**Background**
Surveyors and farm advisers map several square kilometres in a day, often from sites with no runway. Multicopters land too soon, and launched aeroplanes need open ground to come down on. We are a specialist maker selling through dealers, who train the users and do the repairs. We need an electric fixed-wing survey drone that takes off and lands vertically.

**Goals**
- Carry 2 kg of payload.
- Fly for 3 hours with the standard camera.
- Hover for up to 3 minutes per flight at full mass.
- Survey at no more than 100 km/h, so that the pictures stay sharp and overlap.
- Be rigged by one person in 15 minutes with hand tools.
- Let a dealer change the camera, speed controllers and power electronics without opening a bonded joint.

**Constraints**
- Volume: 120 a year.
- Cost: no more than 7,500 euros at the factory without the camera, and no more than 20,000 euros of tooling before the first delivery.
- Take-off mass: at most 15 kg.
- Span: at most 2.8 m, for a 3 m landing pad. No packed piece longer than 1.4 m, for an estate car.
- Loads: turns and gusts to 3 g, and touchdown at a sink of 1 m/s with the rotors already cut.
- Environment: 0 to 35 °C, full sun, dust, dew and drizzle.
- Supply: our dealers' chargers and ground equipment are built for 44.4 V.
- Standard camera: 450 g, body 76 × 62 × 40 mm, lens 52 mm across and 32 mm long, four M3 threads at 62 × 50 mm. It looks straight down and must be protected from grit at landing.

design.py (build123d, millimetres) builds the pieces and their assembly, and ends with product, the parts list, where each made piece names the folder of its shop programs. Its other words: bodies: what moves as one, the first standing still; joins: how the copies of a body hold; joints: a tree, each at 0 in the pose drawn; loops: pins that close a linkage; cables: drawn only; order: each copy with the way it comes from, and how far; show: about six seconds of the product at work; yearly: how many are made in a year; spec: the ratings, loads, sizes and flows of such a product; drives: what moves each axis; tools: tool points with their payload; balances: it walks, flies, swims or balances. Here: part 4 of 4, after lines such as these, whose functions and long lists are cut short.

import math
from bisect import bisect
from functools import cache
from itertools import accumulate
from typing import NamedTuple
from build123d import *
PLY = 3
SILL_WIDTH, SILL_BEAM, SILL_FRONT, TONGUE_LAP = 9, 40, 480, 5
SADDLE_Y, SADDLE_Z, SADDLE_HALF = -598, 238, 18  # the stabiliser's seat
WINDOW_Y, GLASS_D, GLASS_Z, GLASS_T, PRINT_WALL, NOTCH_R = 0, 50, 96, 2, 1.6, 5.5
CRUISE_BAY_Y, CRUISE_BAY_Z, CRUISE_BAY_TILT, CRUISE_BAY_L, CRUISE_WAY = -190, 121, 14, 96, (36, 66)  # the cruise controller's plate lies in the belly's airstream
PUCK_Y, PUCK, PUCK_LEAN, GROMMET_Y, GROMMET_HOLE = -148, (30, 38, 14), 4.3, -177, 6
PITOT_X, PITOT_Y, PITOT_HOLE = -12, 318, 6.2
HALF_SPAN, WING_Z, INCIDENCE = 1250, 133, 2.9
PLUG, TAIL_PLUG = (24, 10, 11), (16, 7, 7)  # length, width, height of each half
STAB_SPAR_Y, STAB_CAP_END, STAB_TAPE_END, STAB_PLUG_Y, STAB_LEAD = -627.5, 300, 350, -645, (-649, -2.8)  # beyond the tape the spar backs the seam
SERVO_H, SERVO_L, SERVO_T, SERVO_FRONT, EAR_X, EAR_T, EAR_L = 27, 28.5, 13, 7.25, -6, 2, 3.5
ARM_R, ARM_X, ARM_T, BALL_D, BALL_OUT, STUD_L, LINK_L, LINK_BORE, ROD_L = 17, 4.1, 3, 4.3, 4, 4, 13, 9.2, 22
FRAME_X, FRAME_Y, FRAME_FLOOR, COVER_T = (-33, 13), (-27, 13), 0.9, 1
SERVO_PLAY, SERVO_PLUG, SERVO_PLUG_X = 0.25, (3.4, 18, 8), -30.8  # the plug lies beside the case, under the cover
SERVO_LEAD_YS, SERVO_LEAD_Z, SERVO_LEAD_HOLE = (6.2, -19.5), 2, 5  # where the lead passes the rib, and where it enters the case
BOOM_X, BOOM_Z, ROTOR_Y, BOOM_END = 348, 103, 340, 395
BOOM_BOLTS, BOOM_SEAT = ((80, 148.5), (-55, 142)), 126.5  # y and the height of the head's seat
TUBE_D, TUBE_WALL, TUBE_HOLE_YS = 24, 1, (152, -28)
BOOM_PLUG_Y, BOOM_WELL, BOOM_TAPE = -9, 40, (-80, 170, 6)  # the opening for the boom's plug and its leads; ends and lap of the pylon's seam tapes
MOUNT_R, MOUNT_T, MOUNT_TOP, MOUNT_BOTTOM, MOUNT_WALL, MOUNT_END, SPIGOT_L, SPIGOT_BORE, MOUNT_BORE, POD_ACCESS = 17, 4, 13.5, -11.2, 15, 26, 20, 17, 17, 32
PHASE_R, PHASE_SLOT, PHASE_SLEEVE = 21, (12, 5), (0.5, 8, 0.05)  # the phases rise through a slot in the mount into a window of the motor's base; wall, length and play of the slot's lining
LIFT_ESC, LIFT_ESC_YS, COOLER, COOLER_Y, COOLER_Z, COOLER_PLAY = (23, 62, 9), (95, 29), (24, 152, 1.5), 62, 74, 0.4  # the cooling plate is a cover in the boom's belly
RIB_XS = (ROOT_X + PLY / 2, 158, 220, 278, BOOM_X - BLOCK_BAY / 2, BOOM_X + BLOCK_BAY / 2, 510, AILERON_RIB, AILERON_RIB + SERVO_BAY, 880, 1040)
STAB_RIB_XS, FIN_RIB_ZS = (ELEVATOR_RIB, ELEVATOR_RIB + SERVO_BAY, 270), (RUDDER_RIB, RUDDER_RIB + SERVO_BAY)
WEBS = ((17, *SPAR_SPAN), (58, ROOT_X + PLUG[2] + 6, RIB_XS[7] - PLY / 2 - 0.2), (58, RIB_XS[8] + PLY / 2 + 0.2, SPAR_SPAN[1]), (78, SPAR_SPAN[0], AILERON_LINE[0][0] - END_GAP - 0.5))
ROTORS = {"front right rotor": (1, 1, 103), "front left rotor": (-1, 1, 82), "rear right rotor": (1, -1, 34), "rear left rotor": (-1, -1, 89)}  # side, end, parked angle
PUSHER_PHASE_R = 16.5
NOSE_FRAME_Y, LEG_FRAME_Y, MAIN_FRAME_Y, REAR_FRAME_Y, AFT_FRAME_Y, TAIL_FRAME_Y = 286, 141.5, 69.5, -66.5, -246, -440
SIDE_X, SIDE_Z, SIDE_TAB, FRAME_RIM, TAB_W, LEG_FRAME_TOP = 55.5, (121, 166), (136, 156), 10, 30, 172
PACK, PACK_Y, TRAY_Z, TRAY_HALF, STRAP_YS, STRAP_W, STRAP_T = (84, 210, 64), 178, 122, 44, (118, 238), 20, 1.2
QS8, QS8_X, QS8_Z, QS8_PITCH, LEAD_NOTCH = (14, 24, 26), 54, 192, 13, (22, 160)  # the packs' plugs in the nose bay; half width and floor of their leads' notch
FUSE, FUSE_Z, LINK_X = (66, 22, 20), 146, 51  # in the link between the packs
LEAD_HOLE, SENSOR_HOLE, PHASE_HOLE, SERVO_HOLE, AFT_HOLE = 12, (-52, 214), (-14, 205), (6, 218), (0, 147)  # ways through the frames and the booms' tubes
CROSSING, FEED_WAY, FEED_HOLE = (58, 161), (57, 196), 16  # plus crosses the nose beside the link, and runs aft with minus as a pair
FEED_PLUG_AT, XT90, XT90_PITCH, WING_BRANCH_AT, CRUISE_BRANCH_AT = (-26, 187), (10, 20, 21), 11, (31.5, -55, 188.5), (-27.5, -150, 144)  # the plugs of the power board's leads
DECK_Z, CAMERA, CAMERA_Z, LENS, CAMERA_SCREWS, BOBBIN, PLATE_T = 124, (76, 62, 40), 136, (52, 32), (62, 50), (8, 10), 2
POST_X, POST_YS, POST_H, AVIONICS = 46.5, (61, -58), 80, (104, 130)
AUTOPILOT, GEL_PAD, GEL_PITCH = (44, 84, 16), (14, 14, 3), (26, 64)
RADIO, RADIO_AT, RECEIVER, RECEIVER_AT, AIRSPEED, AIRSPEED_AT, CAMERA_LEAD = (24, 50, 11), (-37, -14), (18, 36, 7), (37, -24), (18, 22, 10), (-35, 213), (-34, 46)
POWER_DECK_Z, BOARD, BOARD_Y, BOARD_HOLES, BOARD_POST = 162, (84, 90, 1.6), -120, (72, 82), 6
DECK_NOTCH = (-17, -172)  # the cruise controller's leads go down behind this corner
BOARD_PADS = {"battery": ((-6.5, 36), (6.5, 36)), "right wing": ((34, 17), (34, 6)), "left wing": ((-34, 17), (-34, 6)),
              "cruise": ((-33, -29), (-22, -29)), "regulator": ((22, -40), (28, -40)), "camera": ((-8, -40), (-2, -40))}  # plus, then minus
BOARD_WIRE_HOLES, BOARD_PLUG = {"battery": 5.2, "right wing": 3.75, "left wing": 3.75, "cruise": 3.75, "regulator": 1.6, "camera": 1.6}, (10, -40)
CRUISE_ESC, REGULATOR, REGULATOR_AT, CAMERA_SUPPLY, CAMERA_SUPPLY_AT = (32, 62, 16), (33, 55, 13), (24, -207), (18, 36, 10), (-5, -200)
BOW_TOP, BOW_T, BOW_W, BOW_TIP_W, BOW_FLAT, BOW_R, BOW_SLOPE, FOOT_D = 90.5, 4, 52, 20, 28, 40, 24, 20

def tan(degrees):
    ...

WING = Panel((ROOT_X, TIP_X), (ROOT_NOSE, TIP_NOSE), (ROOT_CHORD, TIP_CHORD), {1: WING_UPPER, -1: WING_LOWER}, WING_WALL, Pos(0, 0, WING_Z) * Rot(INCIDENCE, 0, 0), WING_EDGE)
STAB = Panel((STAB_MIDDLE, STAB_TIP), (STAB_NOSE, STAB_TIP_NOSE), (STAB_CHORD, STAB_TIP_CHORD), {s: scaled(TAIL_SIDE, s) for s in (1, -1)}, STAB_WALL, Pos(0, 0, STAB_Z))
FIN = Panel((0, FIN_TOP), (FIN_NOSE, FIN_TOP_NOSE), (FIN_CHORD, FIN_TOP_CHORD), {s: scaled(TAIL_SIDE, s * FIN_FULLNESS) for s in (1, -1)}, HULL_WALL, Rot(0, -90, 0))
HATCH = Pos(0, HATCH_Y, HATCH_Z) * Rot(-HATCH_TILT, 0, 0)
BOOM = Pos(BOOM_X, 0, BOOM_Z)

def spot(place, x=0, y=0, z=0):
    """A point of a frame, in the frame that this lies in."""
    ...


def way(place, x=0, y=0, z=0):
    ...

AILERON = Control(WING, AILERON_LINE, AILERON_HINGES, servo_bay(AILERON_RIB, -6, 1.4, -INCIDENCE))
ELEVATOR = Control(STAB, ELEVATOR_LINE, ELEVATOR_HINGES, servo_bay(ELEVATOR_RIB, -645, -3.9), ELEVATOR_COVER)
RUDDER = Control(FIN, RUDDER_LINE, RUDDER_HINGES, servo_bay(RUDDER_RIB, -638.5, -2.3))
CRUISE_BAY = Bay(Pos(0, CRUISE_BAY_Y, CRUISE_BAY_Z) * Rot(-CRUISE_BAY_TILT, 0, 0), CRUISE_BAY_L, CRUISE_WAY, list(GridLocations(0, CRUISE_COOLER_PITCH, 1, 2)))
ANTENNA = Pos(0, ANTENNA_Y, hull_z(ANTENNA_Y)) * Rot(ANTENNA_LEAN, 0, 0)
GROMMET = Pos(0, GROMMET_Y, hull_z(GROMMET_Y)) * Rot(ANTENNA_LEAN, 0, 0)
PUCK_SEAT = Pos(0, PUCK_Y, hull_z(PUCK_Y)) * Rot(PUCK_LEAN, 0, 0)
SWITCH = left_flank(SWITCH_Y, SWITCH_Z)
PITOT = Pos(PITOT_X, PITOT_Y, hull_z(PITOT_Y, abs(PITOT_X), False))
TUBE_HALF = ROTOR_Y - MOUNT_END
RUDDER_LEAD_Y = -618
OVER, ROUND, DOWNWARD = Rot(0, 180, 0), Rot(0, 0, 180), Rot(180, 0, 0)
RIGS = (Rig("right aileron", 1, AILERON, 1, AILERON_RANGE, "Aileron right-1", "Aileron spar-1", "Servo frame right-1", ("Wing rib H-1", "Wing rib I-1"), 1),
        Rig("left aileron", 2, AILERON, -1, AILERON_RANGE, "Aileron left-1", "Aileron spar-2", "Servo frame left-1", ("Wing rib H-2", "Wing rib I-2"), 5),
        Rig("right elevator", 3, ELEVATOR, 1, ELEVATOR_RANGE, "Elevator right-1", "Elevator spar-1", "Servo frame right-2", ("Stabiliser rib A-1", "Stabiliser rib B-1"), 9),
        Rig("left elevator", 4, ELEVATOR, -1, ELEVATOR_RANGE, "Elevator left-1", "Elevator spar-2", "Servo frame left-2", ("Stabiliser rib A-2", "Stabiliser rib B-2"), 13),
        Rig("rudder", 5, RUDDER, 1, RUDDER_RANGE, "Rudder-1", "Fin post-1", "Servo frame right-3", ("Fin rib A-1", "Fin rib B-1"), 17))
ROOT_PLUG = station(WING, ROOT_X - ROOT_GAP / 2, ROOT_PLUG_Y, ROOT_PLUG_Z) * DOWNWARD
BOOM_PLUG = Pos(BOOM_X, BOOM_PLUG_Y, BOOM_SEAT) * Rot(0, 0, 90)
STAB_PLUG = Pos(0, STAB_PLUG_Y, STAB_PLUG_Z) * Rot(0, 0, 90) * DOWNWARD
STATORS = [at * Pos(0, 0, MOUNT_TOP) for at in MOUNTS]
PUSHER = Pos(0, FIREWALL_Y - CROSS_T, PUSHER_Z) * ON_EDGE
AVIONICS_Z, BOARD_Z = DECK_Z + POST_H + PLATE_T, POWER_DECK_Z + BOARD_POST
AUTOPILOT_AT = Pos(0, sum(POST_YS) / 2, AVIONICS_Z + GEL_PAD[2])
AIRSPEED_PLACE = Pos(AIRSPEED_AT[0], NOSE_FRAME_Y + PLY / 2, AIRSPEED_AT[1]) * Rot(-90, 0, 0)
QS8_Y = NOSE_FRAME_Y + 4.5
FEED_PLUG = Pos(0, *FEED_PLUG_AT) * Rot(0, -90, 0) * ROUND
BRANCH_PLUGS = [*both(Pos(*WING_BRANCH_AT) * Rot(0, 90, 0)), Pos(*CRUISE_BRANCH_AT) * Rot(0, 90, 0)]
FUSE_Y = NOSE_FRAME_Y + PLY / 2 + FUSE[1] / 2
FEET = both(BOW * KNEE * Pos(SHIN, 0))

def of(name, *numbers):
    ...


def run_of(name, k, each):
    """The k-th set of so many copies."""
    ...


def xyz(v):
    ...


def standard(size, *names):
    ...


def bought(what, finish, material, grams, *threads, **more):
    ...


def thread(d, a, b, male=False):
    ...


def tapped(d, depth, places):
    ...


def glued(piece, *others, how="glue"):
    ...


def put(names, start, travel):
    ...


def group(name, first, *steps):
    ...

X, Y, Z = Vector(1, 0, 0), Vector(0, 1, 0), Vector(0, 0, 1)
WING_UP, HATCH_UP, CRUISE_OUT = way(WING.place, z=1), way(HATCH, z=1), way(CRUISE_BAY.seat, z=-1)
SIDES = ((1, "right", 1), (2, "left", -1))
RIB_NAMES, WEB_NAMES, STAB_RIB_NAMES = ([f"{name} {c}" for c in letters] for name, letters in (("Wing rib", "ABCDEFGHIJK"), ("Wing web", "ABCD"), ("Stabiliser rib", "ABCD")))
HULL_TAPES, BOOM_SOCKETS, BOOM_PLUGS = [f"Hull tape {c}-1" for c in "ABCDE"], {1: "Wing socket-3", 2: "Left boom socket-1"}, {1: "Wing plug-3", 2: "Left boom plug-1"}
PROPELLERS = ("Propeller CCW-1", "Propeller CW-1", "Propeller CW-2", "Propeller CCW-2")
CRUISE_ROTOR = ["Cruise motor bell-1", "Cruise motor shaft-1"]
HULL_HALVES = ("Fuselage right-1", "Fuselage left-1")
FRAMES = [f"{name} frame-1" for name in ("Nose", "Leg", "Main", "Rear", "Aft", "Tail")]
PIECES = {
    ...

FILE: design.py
    "Gel pad": bought("self-adhesive damping pad 14 x 14 x 3", "grey rubber", "silicone", 0.6),
    "Damper": bought("rubber bobbin 8 x 10, M3 male and female", "black rubber", "rubber", 1.6, *tapped(3, 4.6, [Location()]), thread(3, (0, 0, BOBBIN[1]), (0, 0, BOBBIN[1] + 5), True)),
    "Standoff": bought("aluminium standoff M3 x 80", "aluminium", "aluminium", 5.5, *tapped(3, 8, [Location(), Pos(0, 0, POST_H) * DOWNWARD])),
    "Board spacer": bought("nylon spacer 6 x 3.2 x 6", "white plastic", "PA6", 0.15),
    "Foot": bought("rubber dome buffer 20 x 10 with M4 stud", "black rubber", "rubber", 5, thread(4, (0, 0, 0), (0, 0, BOW_T + 6), True)),
    "Tee nut": bought("tee nut M4 x 6", "zinc steel", "steel", 2, thread(4, (0, 0, -1), (0, 0, 2 * PLY - 0.2))),
    **standard("INSERT M4x8", "Saddle insert"), **standard("INSERT M3x5", "Firewall insert", "Deck insert", "Cooler insert", "Bezel insert"),
    **standard("ISO4762 M3x8", "Lift motor screw", "Firewall screw"), **standard("ISO4762 M3x16", "Board screw"),
    **standard("ISO4762 M4x8", "Cruise motor screw"), **standard("ISO4762 M4x16", "Bow screw"), **standard("ISO4762 M4x25", "Front stabiliser bolt", "Rear stabiliser bolt", "Rear boom bolt", "Bar bolt"),
    **standard("ISO4762 M4x30", "Front boom bolt"), "Hatch screw": {"bought": "ISO7380 M4x40", "finish": "white paint"},
    **standard("ISO7380 M3x6", "Deck screw", "Damper screw", "Tray screw", "Cooler screw"), **standard("ISO7380 M3x8", "Drawer screw"),
    **standard("ISO7380 M3x12", "Propeller screw", "Belly hatch screw"), **standard("ISO7380 M4x16", "Wing lock screw"),
    **standard("TAPPING 2.2x6.5", "Cover screw"), **standard(f"ROD M2x{ROD_L}", "Push rod"), **standard("ISO4032 M2", "Rod nut", "Horn nut"),
    **standard("ISO10511 M3", "Board nut"), **standard("ISO10511 M4", "Bar nut", "Foot nut"), **standard("ISO7040 M6", "Pusher nut"), **standard("ISO7089 M6", "Pusher washer")}

BODIES = {"airframe": [],
          **{name: [f"Lift motor bell-{k}", f"Lift motor cap-{k}", PROPELLERS[k - 1], f"Propeller plate-{k}", *run_of("Propeller screw", k, 2)] for k, name in enumerate(ROTORS, 1)},
          "pusher": [*CRUISE_ROTOR, "Pusher propeller-1", "Pusher washer-1", "Pusher nut-1"],
          **{r.name: [r.surface, f"Horn-{r.k}", f"Ball stud-{2 * r.k}", f"Horn nut-{r.k}", *of("Hinge tongue", *r.hinge_numbers)] for r in RIGS},
          **{f"{r.name} arm": [f"Servo output-{r.k}", f"Ball stud-{2 * r.k - 1}"] for r in RIGS},
          **{f"{r.name} rod": [f"Push rod-{r.k}", *run_of("Ball socket", r.k, 2), *run_of("Rod nut", r.k, 2)] for r in RIGS}}


def hinge(name, moves, at, axis, **more):
    return {"name": name, "type": "hinge", "on": "airframe", "moves": moves, "at": xyz(at.position), "axis": xyz(way(at, *axis)), **more}


JOINTS = [*(hinge(name, name, at, Z) for name, at in zip(ROTORS, STATORS)), hinge("pusher", "pusher", PUSHER, Z),
          *(hinge(r.name, r.name, r.hinges[0], X, range=list(r.range)) for r in RIGS),
          *(hinge(f"{r.name} servo", f"{r.name} arm", r.at(r.control.servo), X) for r in RIGS),
          *({"name": f"{r.name} link", "type": "ball", "on": f"{r.name} arm", "moves": f"{r.name} rod", "at": xyz(r.studs[0].position), "axis": xyz(way(r.studs[0], z=1))} for r in RIGS)]
LOOPS = [{"between": [f"{r.name} rod", r.name], "type": "ball", "at": xyz(r.studs[1].position), "axis": xyz(way(r.studs[1], z=1))} for r in RIGS]
# A servo gives 0.66 N m and 590 degrees a second on 5.3 V, and its linkage gears that by 1.2.
DRIVES = [*({"joint": name, "by": [f"Lift motor stator-{k}", f"Lift motor bell-{k}"], "rated": 0.8, "peak": 1.6, "speed": 10650 * 6} for k, name in enumerate(ROTORS, 1)),
          {"joint": "pusher", "by": ["Cruise motor stator-1", "Cruise motor bell-1"], "rated": 1.1, "peak": 2.3, "speed": 10210 * 6},
          *({"joint": r.name, "by": [f"Servo case-{r.k}", f"Servo output-{r.k}"], "rated": 0.3, "peak": 0.79, "speed": 480} for r in RIGS)]


def wing_joins(k, side):
    ribs, webs = ([f"{name}-{k}" for name in names] for names in (RIB_NAMES, WEB_NAMES))
    blocks, skins = [f"Wing block front-{k}", f"Wing block rear-{k}"], [f"Lower skin {side}-1", f"Upper skin {side}-1"]
    inner, flanking, web, shells = ribs[:5], ribs[4:6], f"Spar web-{k}", [f"Boom top-{k}", f"Boom bottom-{k}"]
    return [*(join for skin, cap in zip(skins, of("Spar cap", k, k + 2))
              for join in (*glued(skin, *ribs, *webs, *blocks, cap, f"Aileron spar-{k}", f"Winglet {side}-1", f"Wing tape {side}-1"), *glued(cap, web))),
            [*skins, "glue"], *glued(f"Nose strip {side}-1", *skins, *inner), *glued(web, *ribs, *blocks), *glued(f"Main wing sleeve-{k}", *inner, blocks[0]), *glued(f"Rear wing sleeve-{k}", *inner, blocks[1]),
            *([name, rib, "glue"] for name, (_, x0, x1) in zip(webs, WEBS) for rib, x in zip(ribs, RIB_XS) if x0 - PLY < x < x1 + PLY),
            *(join for block in blocks for join in glued(block, *flanking)), *glued(f"Aileron spar-{k}", *ribs[7:]),
            *glued(ribs[0], f"Wing pin-{k}", f"Wing plug-{k}"), *glued(blocks[0], f"Long bush-{k}"), *glued(blocks[1], f"Middle bush-{k}", BOOM_SOCKETS[k]),
            *glued(f"Root fairing {side}-1", f"Fuselage {side}-1", "Main centre sleeve-1", "Rear centre sleeve-1", f"Wing socket-{k}"),
            *glued(f"Side frame-{k}", "Main centre sleeve-1", "Rear centre sleeve-1", "Camera deck-1", "Main frame-1", "Rear frame-1"),
            *glued(f"Boom tube-{k}", *of("Collar", k, k + 2), *of("Motor mount", k, k + 2), *shells), *(join for shell in shells for join in glued(shell, f"Boom tape right-{k}", f"Boom tape left-{k}")),
            *([f"Motor mount-{m}", f"Phase sleeve-{m}", "glue"] for m in (k, k + 2)),
            *glued(f"Boom bottom-{k}", f"Boom top-{k}", *of("Cooler block", k, k + 2)), *glued("Nose frame-1", f"Battery socket-{k}")]


STAB_CORE = ["Stabiliser block front-1", "Stabiliser block rear-1", *of("Elevator spar", 1, 2), *(f"{name}-{k}" for name in STAB_RIB_NAMES for k in (1, 2))]
STAB_SKINS = ("Stabiliser lower skin-1", "Stabiliser upper skin-1")
# The structure is bonded with polyurethane adhesive, which doesn't craze the shells; pins, sleeves and plugs are bonded while their mates hold them in line.
BONDED = [[*HULL_HALVES, "glue"],
          *(join for half in HULL_HALVES for join in glued(half, *FRAMES, *HULL_TAPES, "Fin tape-1", "Hatch sill-1", "Gutter wall-1", "Window bezel-1", "Cooler bezel-1", "Tail block-1", "Fin rib A-1", "Fin rib B-1", "Fin post-1", "Fin shoe-1")),
          *glued("Battery tray-1", *FRAMES[:3]), *glued("Rear frame-1", "Deck block-1"), *glued("Camera hatch-1", "Window-1"),
          *glued("Hatch sill-1", "Nut pad-1", "Gutter wall-1", FRAMES[0], *FRAMES[2:4]), *glued("Camera deck-1", *run_of("Deck screw", 1, 4)), *glued("Fuselage left-1", "Pitot-1"),
          *glued("Hatch frame-1", "Hatch-1", "Hatch tongue-1", "Hatch post-1"), *glued("Hatch-1", "Hatch post-1"),
          *(join for k, side, _ in SIDES for join in wing_joins(k, side)),
          [*STAB_SKINS, "glue"], *(join for skin, cap in zip(STAB_SKINS, of("Stabiliser cap", 1, 2)) for join in (*glued(skin, cap, "Stabiliser spar-1", *of("Stabiliser tape", 1, 2), *STAB_CORE), *glued(cap, "Stabiliser spar-1"))),
          *glued("Stabiliser spar-1", *STAB_CORE[:2], *STAB_CORE[4:-2]), *glued("Stabiliser block front-1", "Middle bush-3"), *glued("Stabiliser block rear-1", "Short bush-1", "Tail plug-1"),
          *(join for r in RIGS for join in (*glued(r.spar, *of("Hinge fork", *r.hinge_numbers)), *glued(r.surface, f"Horn-{r.k}", *of("Hinge tongue", *r.hinge_numbers)), *glued(r.frame, *r.ribs))),
          *(join for r in RIGS for k in r.hinge_numbers for join in glued(f"Hinge block-{k}", r.spar, f"Hinge fork-{k}"))]
# These lie on double-sided tape, and the servos in a bed of silicone; both peel off for a change
TAPED = [*(join for pad in run_of("Gel pad", 1, 4) for join in glued(pad, "Avionics tray-1", "Autopilot-1")), *glued("Avionics tray-1", "Telemetry radio-1", "Receiver-1"),
         *glued("Power deck-1", "Camera regulator-1", "Servo regulator-1"), *glued("Hatch sill-1", "Hatch seal-1"), *glued("Nose frame-1", "Airspeed sensor-1", "Main fuse-1"), *glued("Puck pad-1", *HULL_HALVES, "Satellite puck-1"),
         *([r.frame, f"Servo case-{r.k}", "glue"] for r in RIGS)]
# Heat-conducting silicone adhesive, good for 200 C. A boom's fins shed 0.35 W/K: at 3 per cent loss five minutes of hover warm its controllers by 45 K. The belly's plate sheds 9 W at 35 K in the cruise
COOLED = [*(join for k in (1, 2) for join in glued(f"Cooling plate-{k}", *of("Lift controller", k, k + 2))), ["Cruise cooler-1", "Cruise controller-1", "glue"]]
PINNED = [join for k in range(1, 5) for pin, piece in (("Collar pin", "Collar"), ("Mount pin", "Motor mount")) for join in glued(f"{pin}-{k}", f"{piece}-{k}", f"Boom tube-{2 - k % 2}", how="press")]
# The inserts are knurled and melted in, and the tee nut's four prongs bite into its pad: neither holds by interference
SET_IN = [*glued("Tail block-1", *of("Saddle insert", 1, 2), *run_of("Firewall insert", 1, 4), how="press"), *glued("Deck block-1", *of("Deck insert", 1, 2), how="press"),
          *glued("Window bezel-1", *run_of("Bezel insert", 1, 4), how="press"), *glued("Cooler bezel-1", *of("Bezel insert", 5, 6), how="press"),
          *([f"Cooler block-{k}", f"Cooler insert-{k}", "press"] for k in range(1, 5)), ["Tee nut-1", "Nut pad-1", "press"]]
# Medium thread locker, which lets go for a key. The screws that are undone in the field (wings, booms, stabiliser, hatches) have a nylon locking patch instead
LOCKED = [*(join for k in range(1, 5) for join in (*glued(f"Lift motor base-{k}", *run_of("Lift motor screw", k, 4)), *glued(f"Lift motor cap-{k}", *run_of("Propeller screw", k, 2)),
                                                   *glued(f"Firewall insert-{k}", f"Firewall screw-{k}"), *glued(f"Cooler insert-{k}", f"Cooler screw-{k}"),
                                                   *glued(f"Standoff-{k}", f"Tray screw-{k}"), *glued(f"Damper-{k}", f"Damper screw-{k}", "Camera-1"), *glued(f"Leg bar-{1 + k % 2}", f"Bow screw-{k}"))),
          *glued("Cruise motor base-1", *run_of("Cruise motor screw", 1, 4)), *([f"Bezel insert-{k}", f"Cooler screw-{k}", "glue"] for k in (5, 6)), *([f"Deck insert-{k}", f"Drawer screw-{k}", "glue"] for k in (1, 2)),
          *(join for r in RIGS for join in (*glued(f"Servo output-{r.k}", f"Ball stud-{2 * r.k - 1}"), *glued(f"Horn nut-{r.k}", f"Ball stud-{2 * r.k}")))]
# These plugs hang on loose leads, are pushed home by hand and stay in by their sprung contacts, and a strap closes by buckle and hook-and-loop
BY_HAND = [*([f"{name} plug-{k}", f"{name} socket-{k}", "press"] for name, count in (("Battery", 2), ("Feed", 1), ("Branch", 3), ("Tail", 1)) for k in range(1, count + 1)),
           *([BOOM_PLUGS[k], BOOM_SOCKETS[k], "press"] for k in (1, 2)),
           *(join for strap in of("Battery strap", 1, 2) for join in glued(strap, "Battery tray-1", *of("Battery pack", 1, 2), how="tie"))]
JOINS = [*BONDED, *TAPED, *COOLED, *PINNED, *SET_IN, *LOCKED, *BY_HAND]


# ---------------------------------------------------------------- order of assembly
def rig_steps(r):
    """Servo, surface and push rod."""
    servo, line, (a, b) = r.at(r.control.servo), r.at(r.control.frame), r.sockets
    down, links = way(servo, z=-1), [[f"Ball socket-{k}", f"Ball stud-{k}"] for k in (2 * r.k - 1, 2 * r.k)]
    return [put(r.frame, down, 20), put([f"Servo case-{r.k}", f"Servo output-{r.k}"], down, 20), put(f"Servo plug-{r.k}", down, 16),
            put(f"Servo cover-{r.k}", down, 16), put(run_of("Cover screw", r.k, 4), down, 10),
            group(r.name, r.surface, put(f"Horn-{r.k}", way(line, z=-1), 12), *(put([f"Hinge fork-{k}", f"Hinge tongue-{k}"], way(line, y=1), 10) for k in r.hinge_numbers)),
            put(f"@{r.name}", way(line, y=-1), 12),
            group(f"{r.name} rod", f"Push rod-{r.k}", *(step for end, nut, link in zip((a, b), run_of("Rod nut", r.k, 2), links) for step in (put(nut, way(end, x=-1), 12), put(link, way(end, x=-1), 12)))),
            # The studs are screwed into arm and horn first, and the sockets snap onto them
            put(f"@{r.name} rod", way(r.studs[0], z=1), 6), put(f"Horn nut-{r.k}", way(r.studs[1], z=-1), 4)]


def spar_steps(r):
    """A hinge spar with its blocks."""
    line = r.at(r.control.frame)
    return [group(f"{r.name} spar", r.spar, put(of("Hinge block", *r.hinge_numbers), way(line, y=1), 5)), put(f"@{r.name} spar", way(line, z=-1 if r.control is RUDDER else 1), 20)]


def wing_steps(k, side, hand):
    out = X * hand
    return [group(f"{side} root rib", f"Wing rib A-{k}", put(f"Wing pin-{k}", out, 20), put(f"Wing plug-{k}", out, 12)),
            group(f"{side} rear block", f"Wing block rear-{k}", put(BOOM_SOCKETS[k], -Z, 14)),
            group(f"{side} wing", f"Lower skin {side}-1", put(f"Spar cap-{k}", WING_UP, 15), put([f"{name}-{k}" for name in ("Spar web", *WEB_NAMES)], WING_UP, 15), put(f"@{side} root rib", WING_UP, 35),
                  put([f"{name}-{k}" for name in RIB_NAMES[1:]], WING_UP, 35), put(f"Wing block front-{k}", WING_UP, 35), put(f"@{side} rear block", WING_UP, 35), *spar_steps(RIGS[k - 1]),
                  put([f"Main wing sleeve-{k}", f"Rear wing sleeve-{k}"], -out, 270), put(f"Spar cap-{k + 2}", WING_UP, 10), put([f"Nose strip {side}-1", f"Wing tape {side}-1"], WING_UP, 20),
                  put(f"Upper skin {side}-1", WING_UP, 30), put([f"Long bush-{k}", f"Middle bush-{k}"], Z, 28), put(f"Winglet {side}-1", out, 15), *rig_steps(RIGS[k - 1])),
            put(f"@{side} wing", out, 270), put(f"Wing lock screw-{k}", WING_UP, 20)]


def boom_steps(k, side):
    motors = [step for m in (k, k + 2) for step in (put([*(f"Lift motor {part}-{m}" for part in ("base", "stator", "bell", "cap")), *run_of("Lift motor bearing", m, 2)], Z, 10),
                                                    put(run_of("Lift motor screw", m, 4), -Z, 35))]
    return [group(f"{side} boom tube", f"Boom tube-{k}", put(f"Collar-{k}", Y, 250), put(f"Collar-{k + 2}", -Y, 280), put(f"Motor mount-{k}", Y, 25), put(f"Motor mount-{k + 2}", -Y, 25),
                  put([*of("Collar pin", k, k + 2), *of("Mount pin", k, k + 2)], X, 30), put(of("Lead grommet", k + 5, k + 7), -Z, 8), put(of("Phase sleeve", k, k + 2), Z, 10)),
            group(f"{side} controllers", f"Cooling plate-{k}", put(of("Lift controller", k, k + 2), Z, 5)),
            *(group(f"cooler block {m}", f"Cooler block-{m}", put(f"Cooler insert-{m}", -Z, 7)) for m in (k, k + 2)),
            group(f"{side} boom", f"Boom bottom-{k}", *(put(f"@cooler block {m}", Z, 30) for m in (k, k + 2)), put([f"Boom tape right-{k}", f"Boom tape left-{k}"], Z, 10),
                  put(f"@{side} boom tube", Z, 25), put(f"Boom top-{k}", Z, 35), *motors, put(f"@{side} controllers", -Z, 15), put(of("Cooler screw", k, k + 2), -Z, 10)),
            put(BOOM_PLUGS[k], -Z, 10), put(f"@{side} boom", -Z, 15), put([f"Front boom bolt-{k}", f"Rear boom bolt-{k}"], Z, 35)]


ORDER = [
    {"put": ["Fuselage left-1"]}, put("Arming switch-1", way(SWITCH, z=-1), 80), put("Switch nut-1", way(SWITCH, z=1), 10), put([*HULL_TAPES, "Fin tape-1"], X, 12),
    put(["Antenna jack-1", "Grommet-1"], way(ANTENNA, z=-1), 16),
    group("sill", "Hatch sill-1", put("Nut pad-1", -HATCH_UP, 6), put("Tee nut-1", -HATCH_UP, 9), put("Gutter wall-1", Z, 5)),
    group("deck block", "Deck block-1", put(of("Deck insert", 1, 2), Z, 8)),
    group("leg frame", "Leg frame-1", put("Leg bar-1", Y, 5), put("Leg bar-2", -Y, 5), put(of("Bar bolt", 1, 2), -Y, 28), put(of("Bar nut", 1, 2), Y, 10)),
    group("frame", "Camera deck-1", put(run_of("Deck screw", 1, 4), -Z, 10), put(run_of("Standoff", 1, 4), Z, 10),
          put("Side frame-1", X, 6), put("Side frame-2", -X, 6), put("Main frame-1", Y, 6), put("Rear frame-1", -Y, 6), put("@deck block", Z, 20),
          put("Battery tray-1", Y, 6), put("@leg frame", -Z, 60), put("Nose frame-1", Y, 6), put([*of("Battery socket", 1, 2), *of("Lead grommet", 1, 2, 3, 4), "Feed grommet-1"], Y, 26), put("@sill", Z, 10)),
    put("@frame", X, 90),
    group("tail block", "Tail block-1", put(of("Saddle insert", 1, 2), Z, 20), put(run_of("Firewall insert", 1, 4), -Y, 8)),
    group("window bezel", "Window bezel-1", put(run_of("Bezel insert", 1, 4), -Z, 7)), group("cooler bezel", "Cooler bezel-1", put(of("Bezel insert", 5, 6), CRUISE_OUT, 7)),
    put("@tail block", X, 35), put("@window bezel", X, 60), put("@cooler bezel", X, 45), put(["Aft frame-1", "Tail frame-1"], X, 65), put(["Lead grommet-5", *of("Feed grommet", 2, 3)], Y, 8),
    put(["Fin rib A-1", "Fin rib B-1"], X, 15), *spar_steps(RIGS[4]),
    put("Fuselage right-1", X, 90), put("Fin shoe-1", -Z, 12), put("Pitot-1", -Z, 20), put("Hatch seal-1", HATCH_UP, 5),
    put(["Main centre sleeve-1", "Rear centre sleeve-1"], X, 200),
    *(step for k, side, hand in SIDES for step in (put(f"Root fairing {side}-1", X * hand, 55), put(f"Wing socket-{k}", X * hand, 14))),
    group("legs", "Leg bow-1", *(step for k, at in enumerate(FEET, 1) for step in (put(f"Foot-{k}", way(at, z=-1), 12), put(f"Foot nut-{k}", way(at, z=1), 8)))),
    put("@legs", -Z, 10), put(run_of("Bow screw", 1, 4), -Z, 20),
    *rig_steps(RIGS[4]),
    put("Antenna nut-1", way(ANTENNA, z=1), 12), put("Antenna-1", way(ANTENNA, z=1), 10), put("Puck pad-1", Z, 5), put("Satellite puck-1", Z, 5),
    group("drawer", "Power deck-1", put(run_of("Board spacer", 1, 4), Z, 10), put("Power board-1", Z, 20), put(run_of("Board screw", 1, 4), Z, 20), put(run_of("Board nut", 1, 4), -Z, 10),
          put(["Camera regulator-1", "Servo regulator-1"], Z, 20)),
    {"put": ["@drawer"], "path": [[0, MAIN_FRAME_Y - AFT_FRAME_Y + 14, 0], [0, 0, 130]]}, put(of("Drawer screw", 1, 2), Z, 12),
    *({"put": names, "path": [[0, y, 0], [0, 0, 120]]} for names, y in ((["Feed socket-1", *of("Branch socket", 1, 2)], 25), (["Feed plug-1"], -14), (of("Branch plug", 1, 2), 12))),
    group("cruise plug", "Branch socket-3", put("Branch plug-3", Y, 12)), {"put": ["@cruise plug"], "path": [[-CRUISE_BRANCH_AT[0], CRUISE_BAY_Y - CRUISE_BRANCH_AT[1], 0], [0, 0, -50]]},
    group("cruise controller", "Cruise cooler-1", put("Cruise controller-1", -CRUISE_OUT, 5)), put("@cruise controller", CRUISE_OUT, 25), put(of("Cooler screw", 5, 6), CRUISE_OUT, 10),
    *({"put": [name], "path": [[0, 8, 0], [0, 0, 130]]} for name in ("Main fuse-1", "Airspeed sensor-1")),
    group("avionics", "Avionics tray-1", put([*run_of("Gel pad", 1, 4), "Telemetry radio-1", "Receiver-1"], Z, 5), put("Autopilot-1", Z, 5)),
    put("@avionics", Z, 90), put(run_of("Tray screw", 1, 4), Z, 10),
    group("camera", "Camera-1", put(run_of("Damper", 1, 4), -Z, 8)),
    group("payload", "Camera hatch-1", put("Window-1", Z, 6), put("@camera", Z, 25), put(run_of("Damper screw", 1, 4), -Z, 40)),
    put("@payload", -Z, 95), put(run_of("Belly hatch screw", 1, 4), -Z, 22),
    group("cruise drive", "Cross mount-1", put(["Cruise motor base-1", "Cruise motor stator-1", *of("Cruise motor bearing", 1, 2), *CRUISE_ROTOR], -Y, 10), put(run_of("Cruise motor screw", 1, 4), Y, 12)),
    put("@cruise drive", -Y, 10), put(run_of("Firewall screw", 1, 4), -Y, 12),
    # The packs go in before the wings: their weight steadies the craft while one wing is on
    put("Battery pack-1", Z, 160), put("Battery pack-2", Z, 100), {"put": of("Battery strap", 1, 2), "in_place": "wound"},
    put(["Main joiner-1", "Rear joiner-1"], X, 460),
    *(step for k, side, hand in SIDES for step in (*wing_steps(k, side, hand), *boom_steps(k, side))),
    group("stabiliser", STAB_SKINS[0], put("Stabiliser cap-1", Z, 10), put("Stabiliser spar-1", Z, 10), put("Stabiliser cap-2", Z, 10), put(STAB_CORE[:2], Z, 20), *spar_steps(RIGS[2]), *spar_steps(RIGS[3]),
          put([*STAB_CORE[4:], *of("Stabiliser tape", 1, 2)], Z, 15), put(STAB_SKINS[1], Z, 12), put(["Middle bush-3", "Short bush-1"], Z, 20), put("Tail plug-1", -Z, 12),
          *rig_steps(RIGS[2]), *rig_steps(RIGS[3]), put("Tail socket-1", -Z, 6)),
    put("@stabiliser", Z, 20), put(["Front stabiliser bolt-1", "Rear stabiliser bolt-1"], Z, 30),
    *({"put": [f"Battery plug-{k}"], "path": [[0, 21, 0], [-22 * hand, 0, 0], [0, 0, 90]]} for k, _, hand in SIDES),
    group("hatch", "Hatch-1", put("Hatch frame-1", -HATCH_UP, 6), put("Hatch post-1", HATCH_UP, 40), put("Hatch tongue-1", -way(HATCH, y=1), 14)),
    {"put": ["@hatch"], "turn": {"at": xyz(spot(HATCH, 0, SILL_FRONT + 30)), "axis": [1, 0, 0], "angle": -0.45}, "path": [xyz(way(HATCH, y=-6)), [0, 0, 40]]},
    put("Hatch screw-1", HATCH_UP, 45),
    put(PROPELLERS, Z, 8), put(run_of("Propeller plate", 1, 4), Z, 5), put(run_of("Propeller screw", 1, 8), Z, 15),
    put("Pusher propeller-1", -Y, 40), put("Pusher washer-1", -Y, 30), put("Pusher nut-1", -Y, 30)]


# ---------------------------------------------------------------- wiring
RED, BLACK, GREY, BLUE = "red rubber", "black rubber", "grey rubber", "blue rubber"
POLES = ((RED, 1), (BLACK, -1))


def lead(d, finish, *corners, hand=1):
    """A cable in straight runs, with a bend of 3.3 diameters' radius at each corner; hand -1 lays it on the left side."""
    corners = [Vector(p.X * hand, p.Y, p.Z) for p in map(Vector, corners)]
    runs = [(b - a).normalized() for a, b in zip(corners, corners[1:])]
    points = [(corners[0], runs[0])]
    for corner, a, b in zip(corners[1:], runs, runs[1:]):
        back = max(3.3 * d * tan(a.get_angle(b) / 2), d / 2)
        points += [(corner - a * back, a), (corner + b * back, b)]
    return {"d": d, "finish": finish, "through": [["airframe", xyz(p), xyz(run)] for p, run in (*points, (corners[-1], runs[-1]))]}


def servo_lead(beside, *corners, hand=1):
    """Minus, plus and signal, side by side."""
    return [lead(1.1, finish, *(Vector(p) + beside * (1.1 * k) for p in corners), hand=hand) for k, finish in ((-1, "brown rubber"), (0, RED), (1, "orange rubber"))]


def pad(x, y, up=0):
    return Vector(x, BOARD_Y + y, BOARD_Z + BOARD[2] + up)


def pilot(x, out=0, z=AUTOPILOT[2] / 2):
    """A socket in the autopilot's rear face."""
    return spot(AUTOPILOT_AT, x, -AUTOPILOT[1] / 2 - out, z)


def pins(place, size, pitch, end):
    """Where plus and minus leave one end of an in-line connector: plus is the pin at the flat side, minus the one at the keyed side."""
    return [spot(place, 0, end * size[1], -pole * pitch / 2) for _, pole in POLES]


def battery_leads():
    """Each pack's own leads to its plug; the sockets' lower pins are linked through the fuse, and the upper ones feed the board as a pair with half a twist."""
    face, front, back = PACK_Y + PACK[1] / 2, QS8_Y + QS8[1], QS8_Y - QS8[1]
    low, high, middle = QS8_Z - QS8_PITCH / 2, QS8_Z + QS8_PITCH / 2, TRAY_Z + PACK[2]
    (cross_x, cross_z), (way_x, way_z), leads = CROSSING, FEED_WAY, []
    for hand, z, feed, link in ((1, middle - 18, BLACK, RED), (-1, middle + 7, RED, BLACK)):
        leads += [lead(5.2, finish, (14, face, out), (14, front + 21, out), (QS8_X, front + 21, pin), (QS8_X, front, pin), hand=hand) for finish, out, pin in ((link, z, low), (feed, z + 11, high))]
        leads += [lead(5.2, BLUE, (QS8_X, back, low), (QS8_X, back - 19, low), (LINK_X, back - 19, FUSE_Z), (LINK_X, FUSE_Y + 4, FUSE_Z), (FUSE[0] / 2, FUSE_Y + 4, FUSE_Z), hand=hand)]
    starts = ([(-QS8_X, back, high), (-QS8_X - 4, back - 24, high), (-cross_x - 2, back - 24, cross_z), (-cross_x, FUSE_Y + 8, cross_z), (cross_x, FUSE_Y + 8, cross_z), (cross_x + 2, back - 18, cross_z)],
              [(QS8_X, back, high)])
    for (finish, pole), start, (x, y), socket, plug in zip(POLES, starts, BOARD_PADS["battery"], *(pins(FEED_PLUG, QS8, QS8_PITCH, end) for end in (-1, 1))):
        z, lead_in = way_z - 2.7 * pole, 20 + 2 * pole
        leads += [lead(5.2, finish, *start, (way_x, back - 55, z), (way_x, 50, z), socket + Y * lead_in, socket), lead(5.2, finish, plug, (x, BOARD_Y + y, plug.Z + 11 * (pole > 0)), pad(x, y))]
    return leads


def root_leads(hand):
    """To a wing's socket: from the power board, through an in-line plug and with half a twist, and from the autopilot."""
    def to_socket(along, z):
        end = spot(ROOT_PLUG, along, 0, PLUG[2])
        return (SIDE_X + 9, end.Y, z), (SIDE_X + 9, end.Y, end.Z), end
    side, leads = spot(AUTOPILOT_AT, AUTOPILOT[0] / 2, 24, AUTOPILOT[2] / 2), []
    for (finish, pole), (x, y), socket, plug in zip(POLES, BOARD_PADS["right wing"], *(pins(BRANCH_PLUGS[0], XT90, XT90_PITCH, end) for end in (-1, 1))):
        down = to_socket(-7 * pole, plug.Z + 4 * pole - 2)
        leads += [lead(4, finish, pad(x, y), (socket.X, BOARD_Y + y, socket.Z), socket, hand=hand), lead(4, finish, plug, (plug.X, *down[0][1:]), *down, hand=hand)]
    return [*leads, lead(3, GREY, side, (SIDE_X + 9, side.Y, side.Z), *to_socket(0, side.Z), hand=hand)]


def to_servo(control, *slack):
    """The last runs: a loop of slack, as (x, y) in the servo's frame, then through the rib and the plug into the case."""
    first, last = SERVO_LEAD_YS
    return [spot(control.panel.place * control.servo, x, y, SERVO_LEAD_Z) for x, y in (*slack, (slack[-1][0], first), (SERVO_PLUG_X, first), (SERVO_PLUG_X, last), (-SERVO_H, last))]


def wing_leads(hand):
    """From the root plug to the boom's socket and the aileron's servo."""
    wing = lambda *p: spot(WING.place, *p)
    root = lambda along, out=0, up=0: spot(ROOT_PLUG, along, -up, -PLUG[2] - out)
    socket = lambda along, out=0: spot(BOOM_PLUG, along, PLUG[1] / 2 + out, PLUG[2] - 2.5)
    return [*(lead(d, finish, root(along), root(along, 10), socket(near, BOOM_X - RIB_XS[1] + 5) + Z * 2, socket(near, 30), socket(near), hand=hand)
              for d, finish, along, near in ((4, RED, -7, -3.3), (4, BLACK, 7, 3.3), (2, GREY, 0, 0))),
            *servo_lead(WING_UP, root(0, 0, 3.4), root(0, 8, 3.4), wing(RIB_XS[1] - 10, -7, 10), wing(RIB_XS[3], 4.5, 5), wing(BOOM_X + 40, 4.5, 5), wing(RIB_XS[6] + 10, -12, 5),
                        *to_servo(AILERON, (-50, -10), (-50, -2), (-110, -2)), hand=hand)]

def boom_leads(hand):
    """From the boom's plug, with room to lift it out, to its two controllers; their phases run through the tube, past its pins, and up into the motors."""
    boom = lambda *p: spot(BOOM, *p)
    plug_y, plug_z, top = BOOM_PLUG_Y + PLUG[0] / 2, BOOM_SEAT - BOOM_Z - PLUG[2] / 2, COOLER_Z + COOLER[2] + LIFT_ESC[2] - BOOM_Z
    leads = []
    for end, y, hole in zip((1, -1), LIFT_ESC_YS, TUBE_HOLE_YS):
        feed, phases = y - end * (LIFT_ESC[1] / 2 - 6), y + end * LIFT_ESC[1] / 2
        for d, finish, x, side, shift in ((3.2, RED, 3, 1, 0), (3.2, BLACK, -3, -1, 0), (1.6, GREY, 0, end, -5)):
            z, at = plug_z + 1.7 * end, feed + shift
            leads.append(lead(d, finish, boom(x, plug_y, z), boom(x, max(at - 44, plug_y + 3), z), boom(15 * side, at - 30, 10), boom(15 * side, at - 12, -6), boom(9 * side, at, top), hand=hand))
        for k in (-1, 0, 1):
            z, rise, way_in = -3.3 - 1.6 * abs(k), end * (ROTOR_Y - PHASE_R), hole + end * (2.6 * abs(k) - 1.2)
            leads.append(lead(3.2, BLACK, boom(3.2 * k, phases, top - 0.8), boom(2.5 * k, way_in, top - 0.8), boom(2.5 * k, way_in, 8 + z / 2), boom(2.9 * k, end * (TUBE_HALF - 30), z),
                              boom(3.2 * k, rise, z), boom(3.2 * k, rise, MOUNT_TOP + 5.2), hand=hand))
    return leads


def cruise_leads():
    """From the power board down to an in-line plug over the belly's plate, on to the controller, and its phases down the tail."""
    esc = lambda x, y, z=CRUISE_ESC[2] - 3: spot(CRUISE_BAY.seat, x, y, z)
    half, leads = CRUISE_ESC[1] / 2, []
    for (finish, pole), (x, y), socket, plug in zip(POLES, BOARD_PADS["cruise"], *(pins(BRANCH_PLUGS[2], XT90, XT90_PITCH, end) for end in (-1, 1))):
        drop, turn = DECK_NOTCH[1] - 13, plug.Y + 17 + 2.2 * pole
        leads += [lead(4, finish, pad(x, y), pad(x, y, 14), (x, drop, pad(x, y, 14).Z), (x, drop, socket.Z), socket),
                  lead(4, finish, plug, (plug.X, turn, plug.Z), (7 + 5 * pole, turn, esc(0, half).Z - 7), esc(7 + 5 * pole, half))]
    for k in (-1, 0, 1):
        up = 2.3 - 3.5 * abs(k)
        leads.append(lead(4, BLACK, esc(-4 * k, -half), (AFT_HOLE[0] - 2 * k, AFT_FRAME_Y, AFT_HOLE[1] + up), (PHASE_HOLE[0] - up, TAIL_FRAME_Y, PHASE_HOLE[1] - 2 * k),
                          *(spot(PUSHER, 0.5 * abs(k) - PUSHER_PHASE_R, -4 * k, z) for z in (-150, 8))))
    return [*leads, lead(2, GREY, pilot(-15), pilot(-15, 120), (-23, -205, 186), (-23, -205, 152), esc(-8, -10, CRUISE_ESC[2] + 10), esc(-8, -10, CRUISE_ESC[2]))]


def supply_leads():
    """The two regulators, the servo rail, and the autopilot's two feeds."""
    (reg_x, reg_y), reg_top = REGULATOR_AT, POWER_DECK_Z + REGULATOR[2]
    (cam_x, cam_y), cam_top, camera_top = CAMERA_SUPPLY_AT, POWER_DECK_Z + CAMERA_SUPPLY[2], CAMERA_Z + CAMERA[2]
    return [*(lead(2, finish, pad(x, y), pad(x, y, 14), pad(x, y - 28, 14), (x, BOARD_Y + y - 28, top))
              for name, top in (("regulator", reg_top), ("camera", cam_top)) for (finish, _), (x, y) in zip(POLES, BOARD_PADS[name])),
            *(lead(2, finish, (reg_x + pole, reg_y, reg_top), (reg_x + pole, reg_y, reg_top + 35), pilot(15.5 + pole, 90), pilot(15.5 + pole)) for finish, pole in POLES),
            lead(3, GREY, pad(*BOARD_PLUG), pad(*BOARD_PLUG, 36), pilot(10, 60), pilot(10)),
            lead(2.4, GREY, (reg_x - 8, reg_y - 10, reg_top), (reg_x - 8, reg_y - 10, reg_top + 42), pilot(10, 90, 13), pilot(10, 0, 13)),
            lead(2.4, BLACK, (cam_x, cam_y - 10, cam_top), (cam_x, cam_y - 10, 198), (-21, -120, 198), (-21, 58, 199), (-21, 58, 180.5), (-8, 36, 186), (-8, 22, 186), (-8, 22, camera_top))]


def tail_leads():
    """The tail's servos; the elevators' socket can be drawn up out of the saddle."""
    socket, fin = spot(STAB_PLUG, z=TAIL_PLUG[2]), lambda x, y: spot(FIN.place, x, y, 0)
    ahead, (hole_x, hole_z) = spot(RUDDER.servo, y=FRAME_Y[1] + 2.5).Y, SERVO_HOLE
    slack = lambda x: [(x, y, z) for y, z in ((-570, 203), (-570, 211), (-525, 211), (-525, 219))]
    return [*(core for k in (1, -1) for core in servo_lead(X, pilot(-8, 0, 8 + k), pilot(-8, 200, 8 + k), (hole_x, TAIL_FRAME_Y, hole_z + 1 + k), *slack(12 + 2 * k), socket + (0, 3 * k, k - 14), socket + (0, 3 * k, 0))),
            *servo_lead(X, pilot(-3), pilot(-3, 200), (hole_x, TAIL_FRAME_Y, hole_z - 2), fin(212, RUDDER_LEAD_Y), fin(170, RUDDER_LEAD_Y), fin(FIN_RIB_ZS[1] + 8, ahead), fin(FIN_RIB_ZS[0] - 3, ahead),
                        *to_servo(RUDDER, (-80, -1), (-80, -20), (-46, -20))),
            *(core for hand in (1, -1) for core in servo_lead(Z, *(spot(STAB.place, x, *STAB_LEAD) for x in (TAIL_PLUG[1] / 2, SADDLE_HALF + 4)), *to_servo(ELEVATOR, (-78, -10), (-44, -10), (-44, -2), (-80, -2)), hand=hand))]


def avionics_leads():
    def over(x, y, *onward):
        return spot(AUTOPILOT_AT, x, y, AUTOPILOT[2] - 1), spot(AUTOPILOT_AT, x, y, AUTOPILOT[2] + 13), *onward
    arch, (hole_x, hole_y) = AVIONICS_Z + GEL_PAD[2] + AUTOPILOT[2] + 13, CAMERA_LEAD
    radio, side = Vector(RADIO_AT[0], RADIO_AT[1] - RADIO[1] / 2, AVIONICS_Z + RADIO[2] / 2), spot(AUTOPILOT_AT, -AUTOPILOT[0] / 2, 33, AUTOPILOT[2] / 2)
    wall, (way_x, way_z) = spot(AIRSPEED_PLACE, -AIRSPEED[0] / 2, 0, AIRSPEED[2] / 2), SENSOR_HOLE
    return [lead(2, GREY, *over(-11, 15, (RADIO_AT[0], 4, arch), (RADIO_AT[0], 4, AVIONICS_Z + RADIO[2]))),
            lead(2, GREY, *over(11, -15, (RECEIVER_AT[0], -14, arch), (RECEIVER_AT[0], -14, AVIONICS_Z + RECEIVER[2]))),
            lead(2.4, GREY, *over(-11, 30, (hole_x, hole_y, arch), (hole_x, hole_y, 190), (20, hole_y - 2, 190), (20, hole_y + 15, 186), (-12, hole_y + 15, 190), (-30, 22, 185), (-30, 22, CAMERA_Z + CAMERA[2]))),
            *(lead(1.2, finish, pilot(pole - 12, 0, 3), pilot(pole - 12, 50, 3), spot(SWITCH, 2 * pole, 0, -34), spot(SWITCH, 2 * pole, 0, -19)) for finish, pole in POLES),
            lead(2, GREY, side, (way_x, side.Y + 7, way_z), (way_x, wall.Y + 1.5, way_z), wall + (0, 1.5, way_z - wall.Z)),
            *(lead(3, "clear", spot(PITOT, x, 0, 7), spot(PITOT, x, 0, 30), (AIRSPEED_AT[0] + x, PITOT_Y, AIRSPEED_AT[1]), spot(AIRSPEED_PLACE, x, 0, AIRSPEED[2])) for x in (-1.7, 1.7)),
            lead(2.4, BLACK, spot(PUCK_SEAT, 0, -PUCK[1] / 2, 9), spot(GROMMET, z=9.5), spot(GROMMET, z=-30), pilot(3, 88), pilot(3)),
            lead(2, "copper", radio, radio - (0, 60, 0), spot(ANTENNA, z=-36), spot(ANTENNA, z=-14))]


CABLES = [*battery_leads(), *(cable for hand in (1, -1) for cable in (*root_leads(hand), *wing_leads(hand), *boom_leads(hand))), *cruise_leads(), *supply_leads(), *tail_leads(), *avionics_leads()]


def rotors(turns):
    return {name: 360 * turns * side * end for name, (side, end, _) in ROTORS.items()}


def surfaces(roll, pitch, yaw):
    return {"right aileron": -roll, "left aileron": roll, "right elevator": -pitch, "left elevator": -pitch, "rudder": yaw}


product = {
    "name": "VTOL fixed-wing survey drone", "yearly": 120, "pieces": PIECES, "bodies": BODIES, "joins": JOINS, "joints": JOINTS, "loops": LOOPS, "drives": DRIVES,
    "tools": [{"on": "Camera hatch-1", "at": [0, WINDOW_Y, CAMERA_Z], "payload_kg": 2}], "balances": True,
    "order": ORDER,
    # Main rail, 44.4 V, 48 A in the hover (57 A with the full payload) and 190 A peak: two protected 6S packs in series through a 150 A fuse and the anti-spark plugs (either isolates everything), then a pair of 8 AWG to the power board and its shunt.
    # Lift motors, 36 A peak each on their 17 x 5.8 propellers: 12 AWG from the board through the root and boom plugs, 14 AWG to a 40 A controller each, three phases of 14 AWG inside the boom's tube.
    # Cruise motor, 45 A peak on its 15 x 10 propeller: 12 AWG from the board to its 60 A controller, three phases of 12 AWG down the tail.
    # Servo rail, 5.3 V 10 A: the regulator, behind a 5 A fuse on the board, feeds the autopilot's outputs; one lead to each of the five servos, through the root and tail plugs.
    # Logic rail, 5 V 2 A, loaded with 1.1 A: the board's converter, behind a 1 A fuse, feeds the autopilot on the six-core lead that also brings current and voltage, and the servo regulator feeds its second input.
    # Radio, receiver, puck and airspeed sensor have a lead each from the autopilot.
    # Camera rail, 5 V 3 A, loaded with 1.2 A: its own regulator, behind a 1 A fuse on the board; the autopilot only triggers the camera.
    # The arming switch, on the autopilot's safety input, cuts the signals to all five controllers. The motors have no brake or encoder; each servo has its own potentiometer.
    # The board's heavy leads are soldered on the bench and end in four in-line plugs: three lie ahead of the drawer, and the cruise controller's over its plate.
    # At a unit each lead ends in a keyed plug (bullets on the phases), and long runs have a clip every 150 mm; neither is drawn
    "cables": CABLES,
    "show": [{"move": rotors(3), "seconds": 1.4, "steady": True},
             {"move": {**rotors(5), "pusher": 720, **surfaces(0, 20, 0)}, "seconds": 1, "steady": True},
             {"move": {"pusher": 1440, **surfaces(20, 8, 22)}, "seconds": 0.9, "steady": True},
             {"move": {"pusher": 2520, **surfaces(-20, -20, -22)}, "seconds": 1.3, "steady": True},
             {"move": {**rotors(8), "pusher": 2880, **surfaces(0, 0, 0)}, "seconds": 1.4, "steady": True}],
    "spec": {"grams": 12000,
             "size": [2 * HALF_SPAN, None, None], "volts": 44.4, "run_hours": 3,
             # The thrust that each motor is sold for, and the surfaces' rated torque, which is above the air's 0.18 N m at 100 km/h
             "loads": [*({"on": mount, "newtons": 75, "way": [0, 0, 1]} for mount in run_of("Motor mount", 1, 4)), {"on": "Cross mount-1", "newtons": 73, "way": [0, 1, 0]},
                       *({"joint": r.name, "newton_metres": 0.3} for r in RIGS)]}}
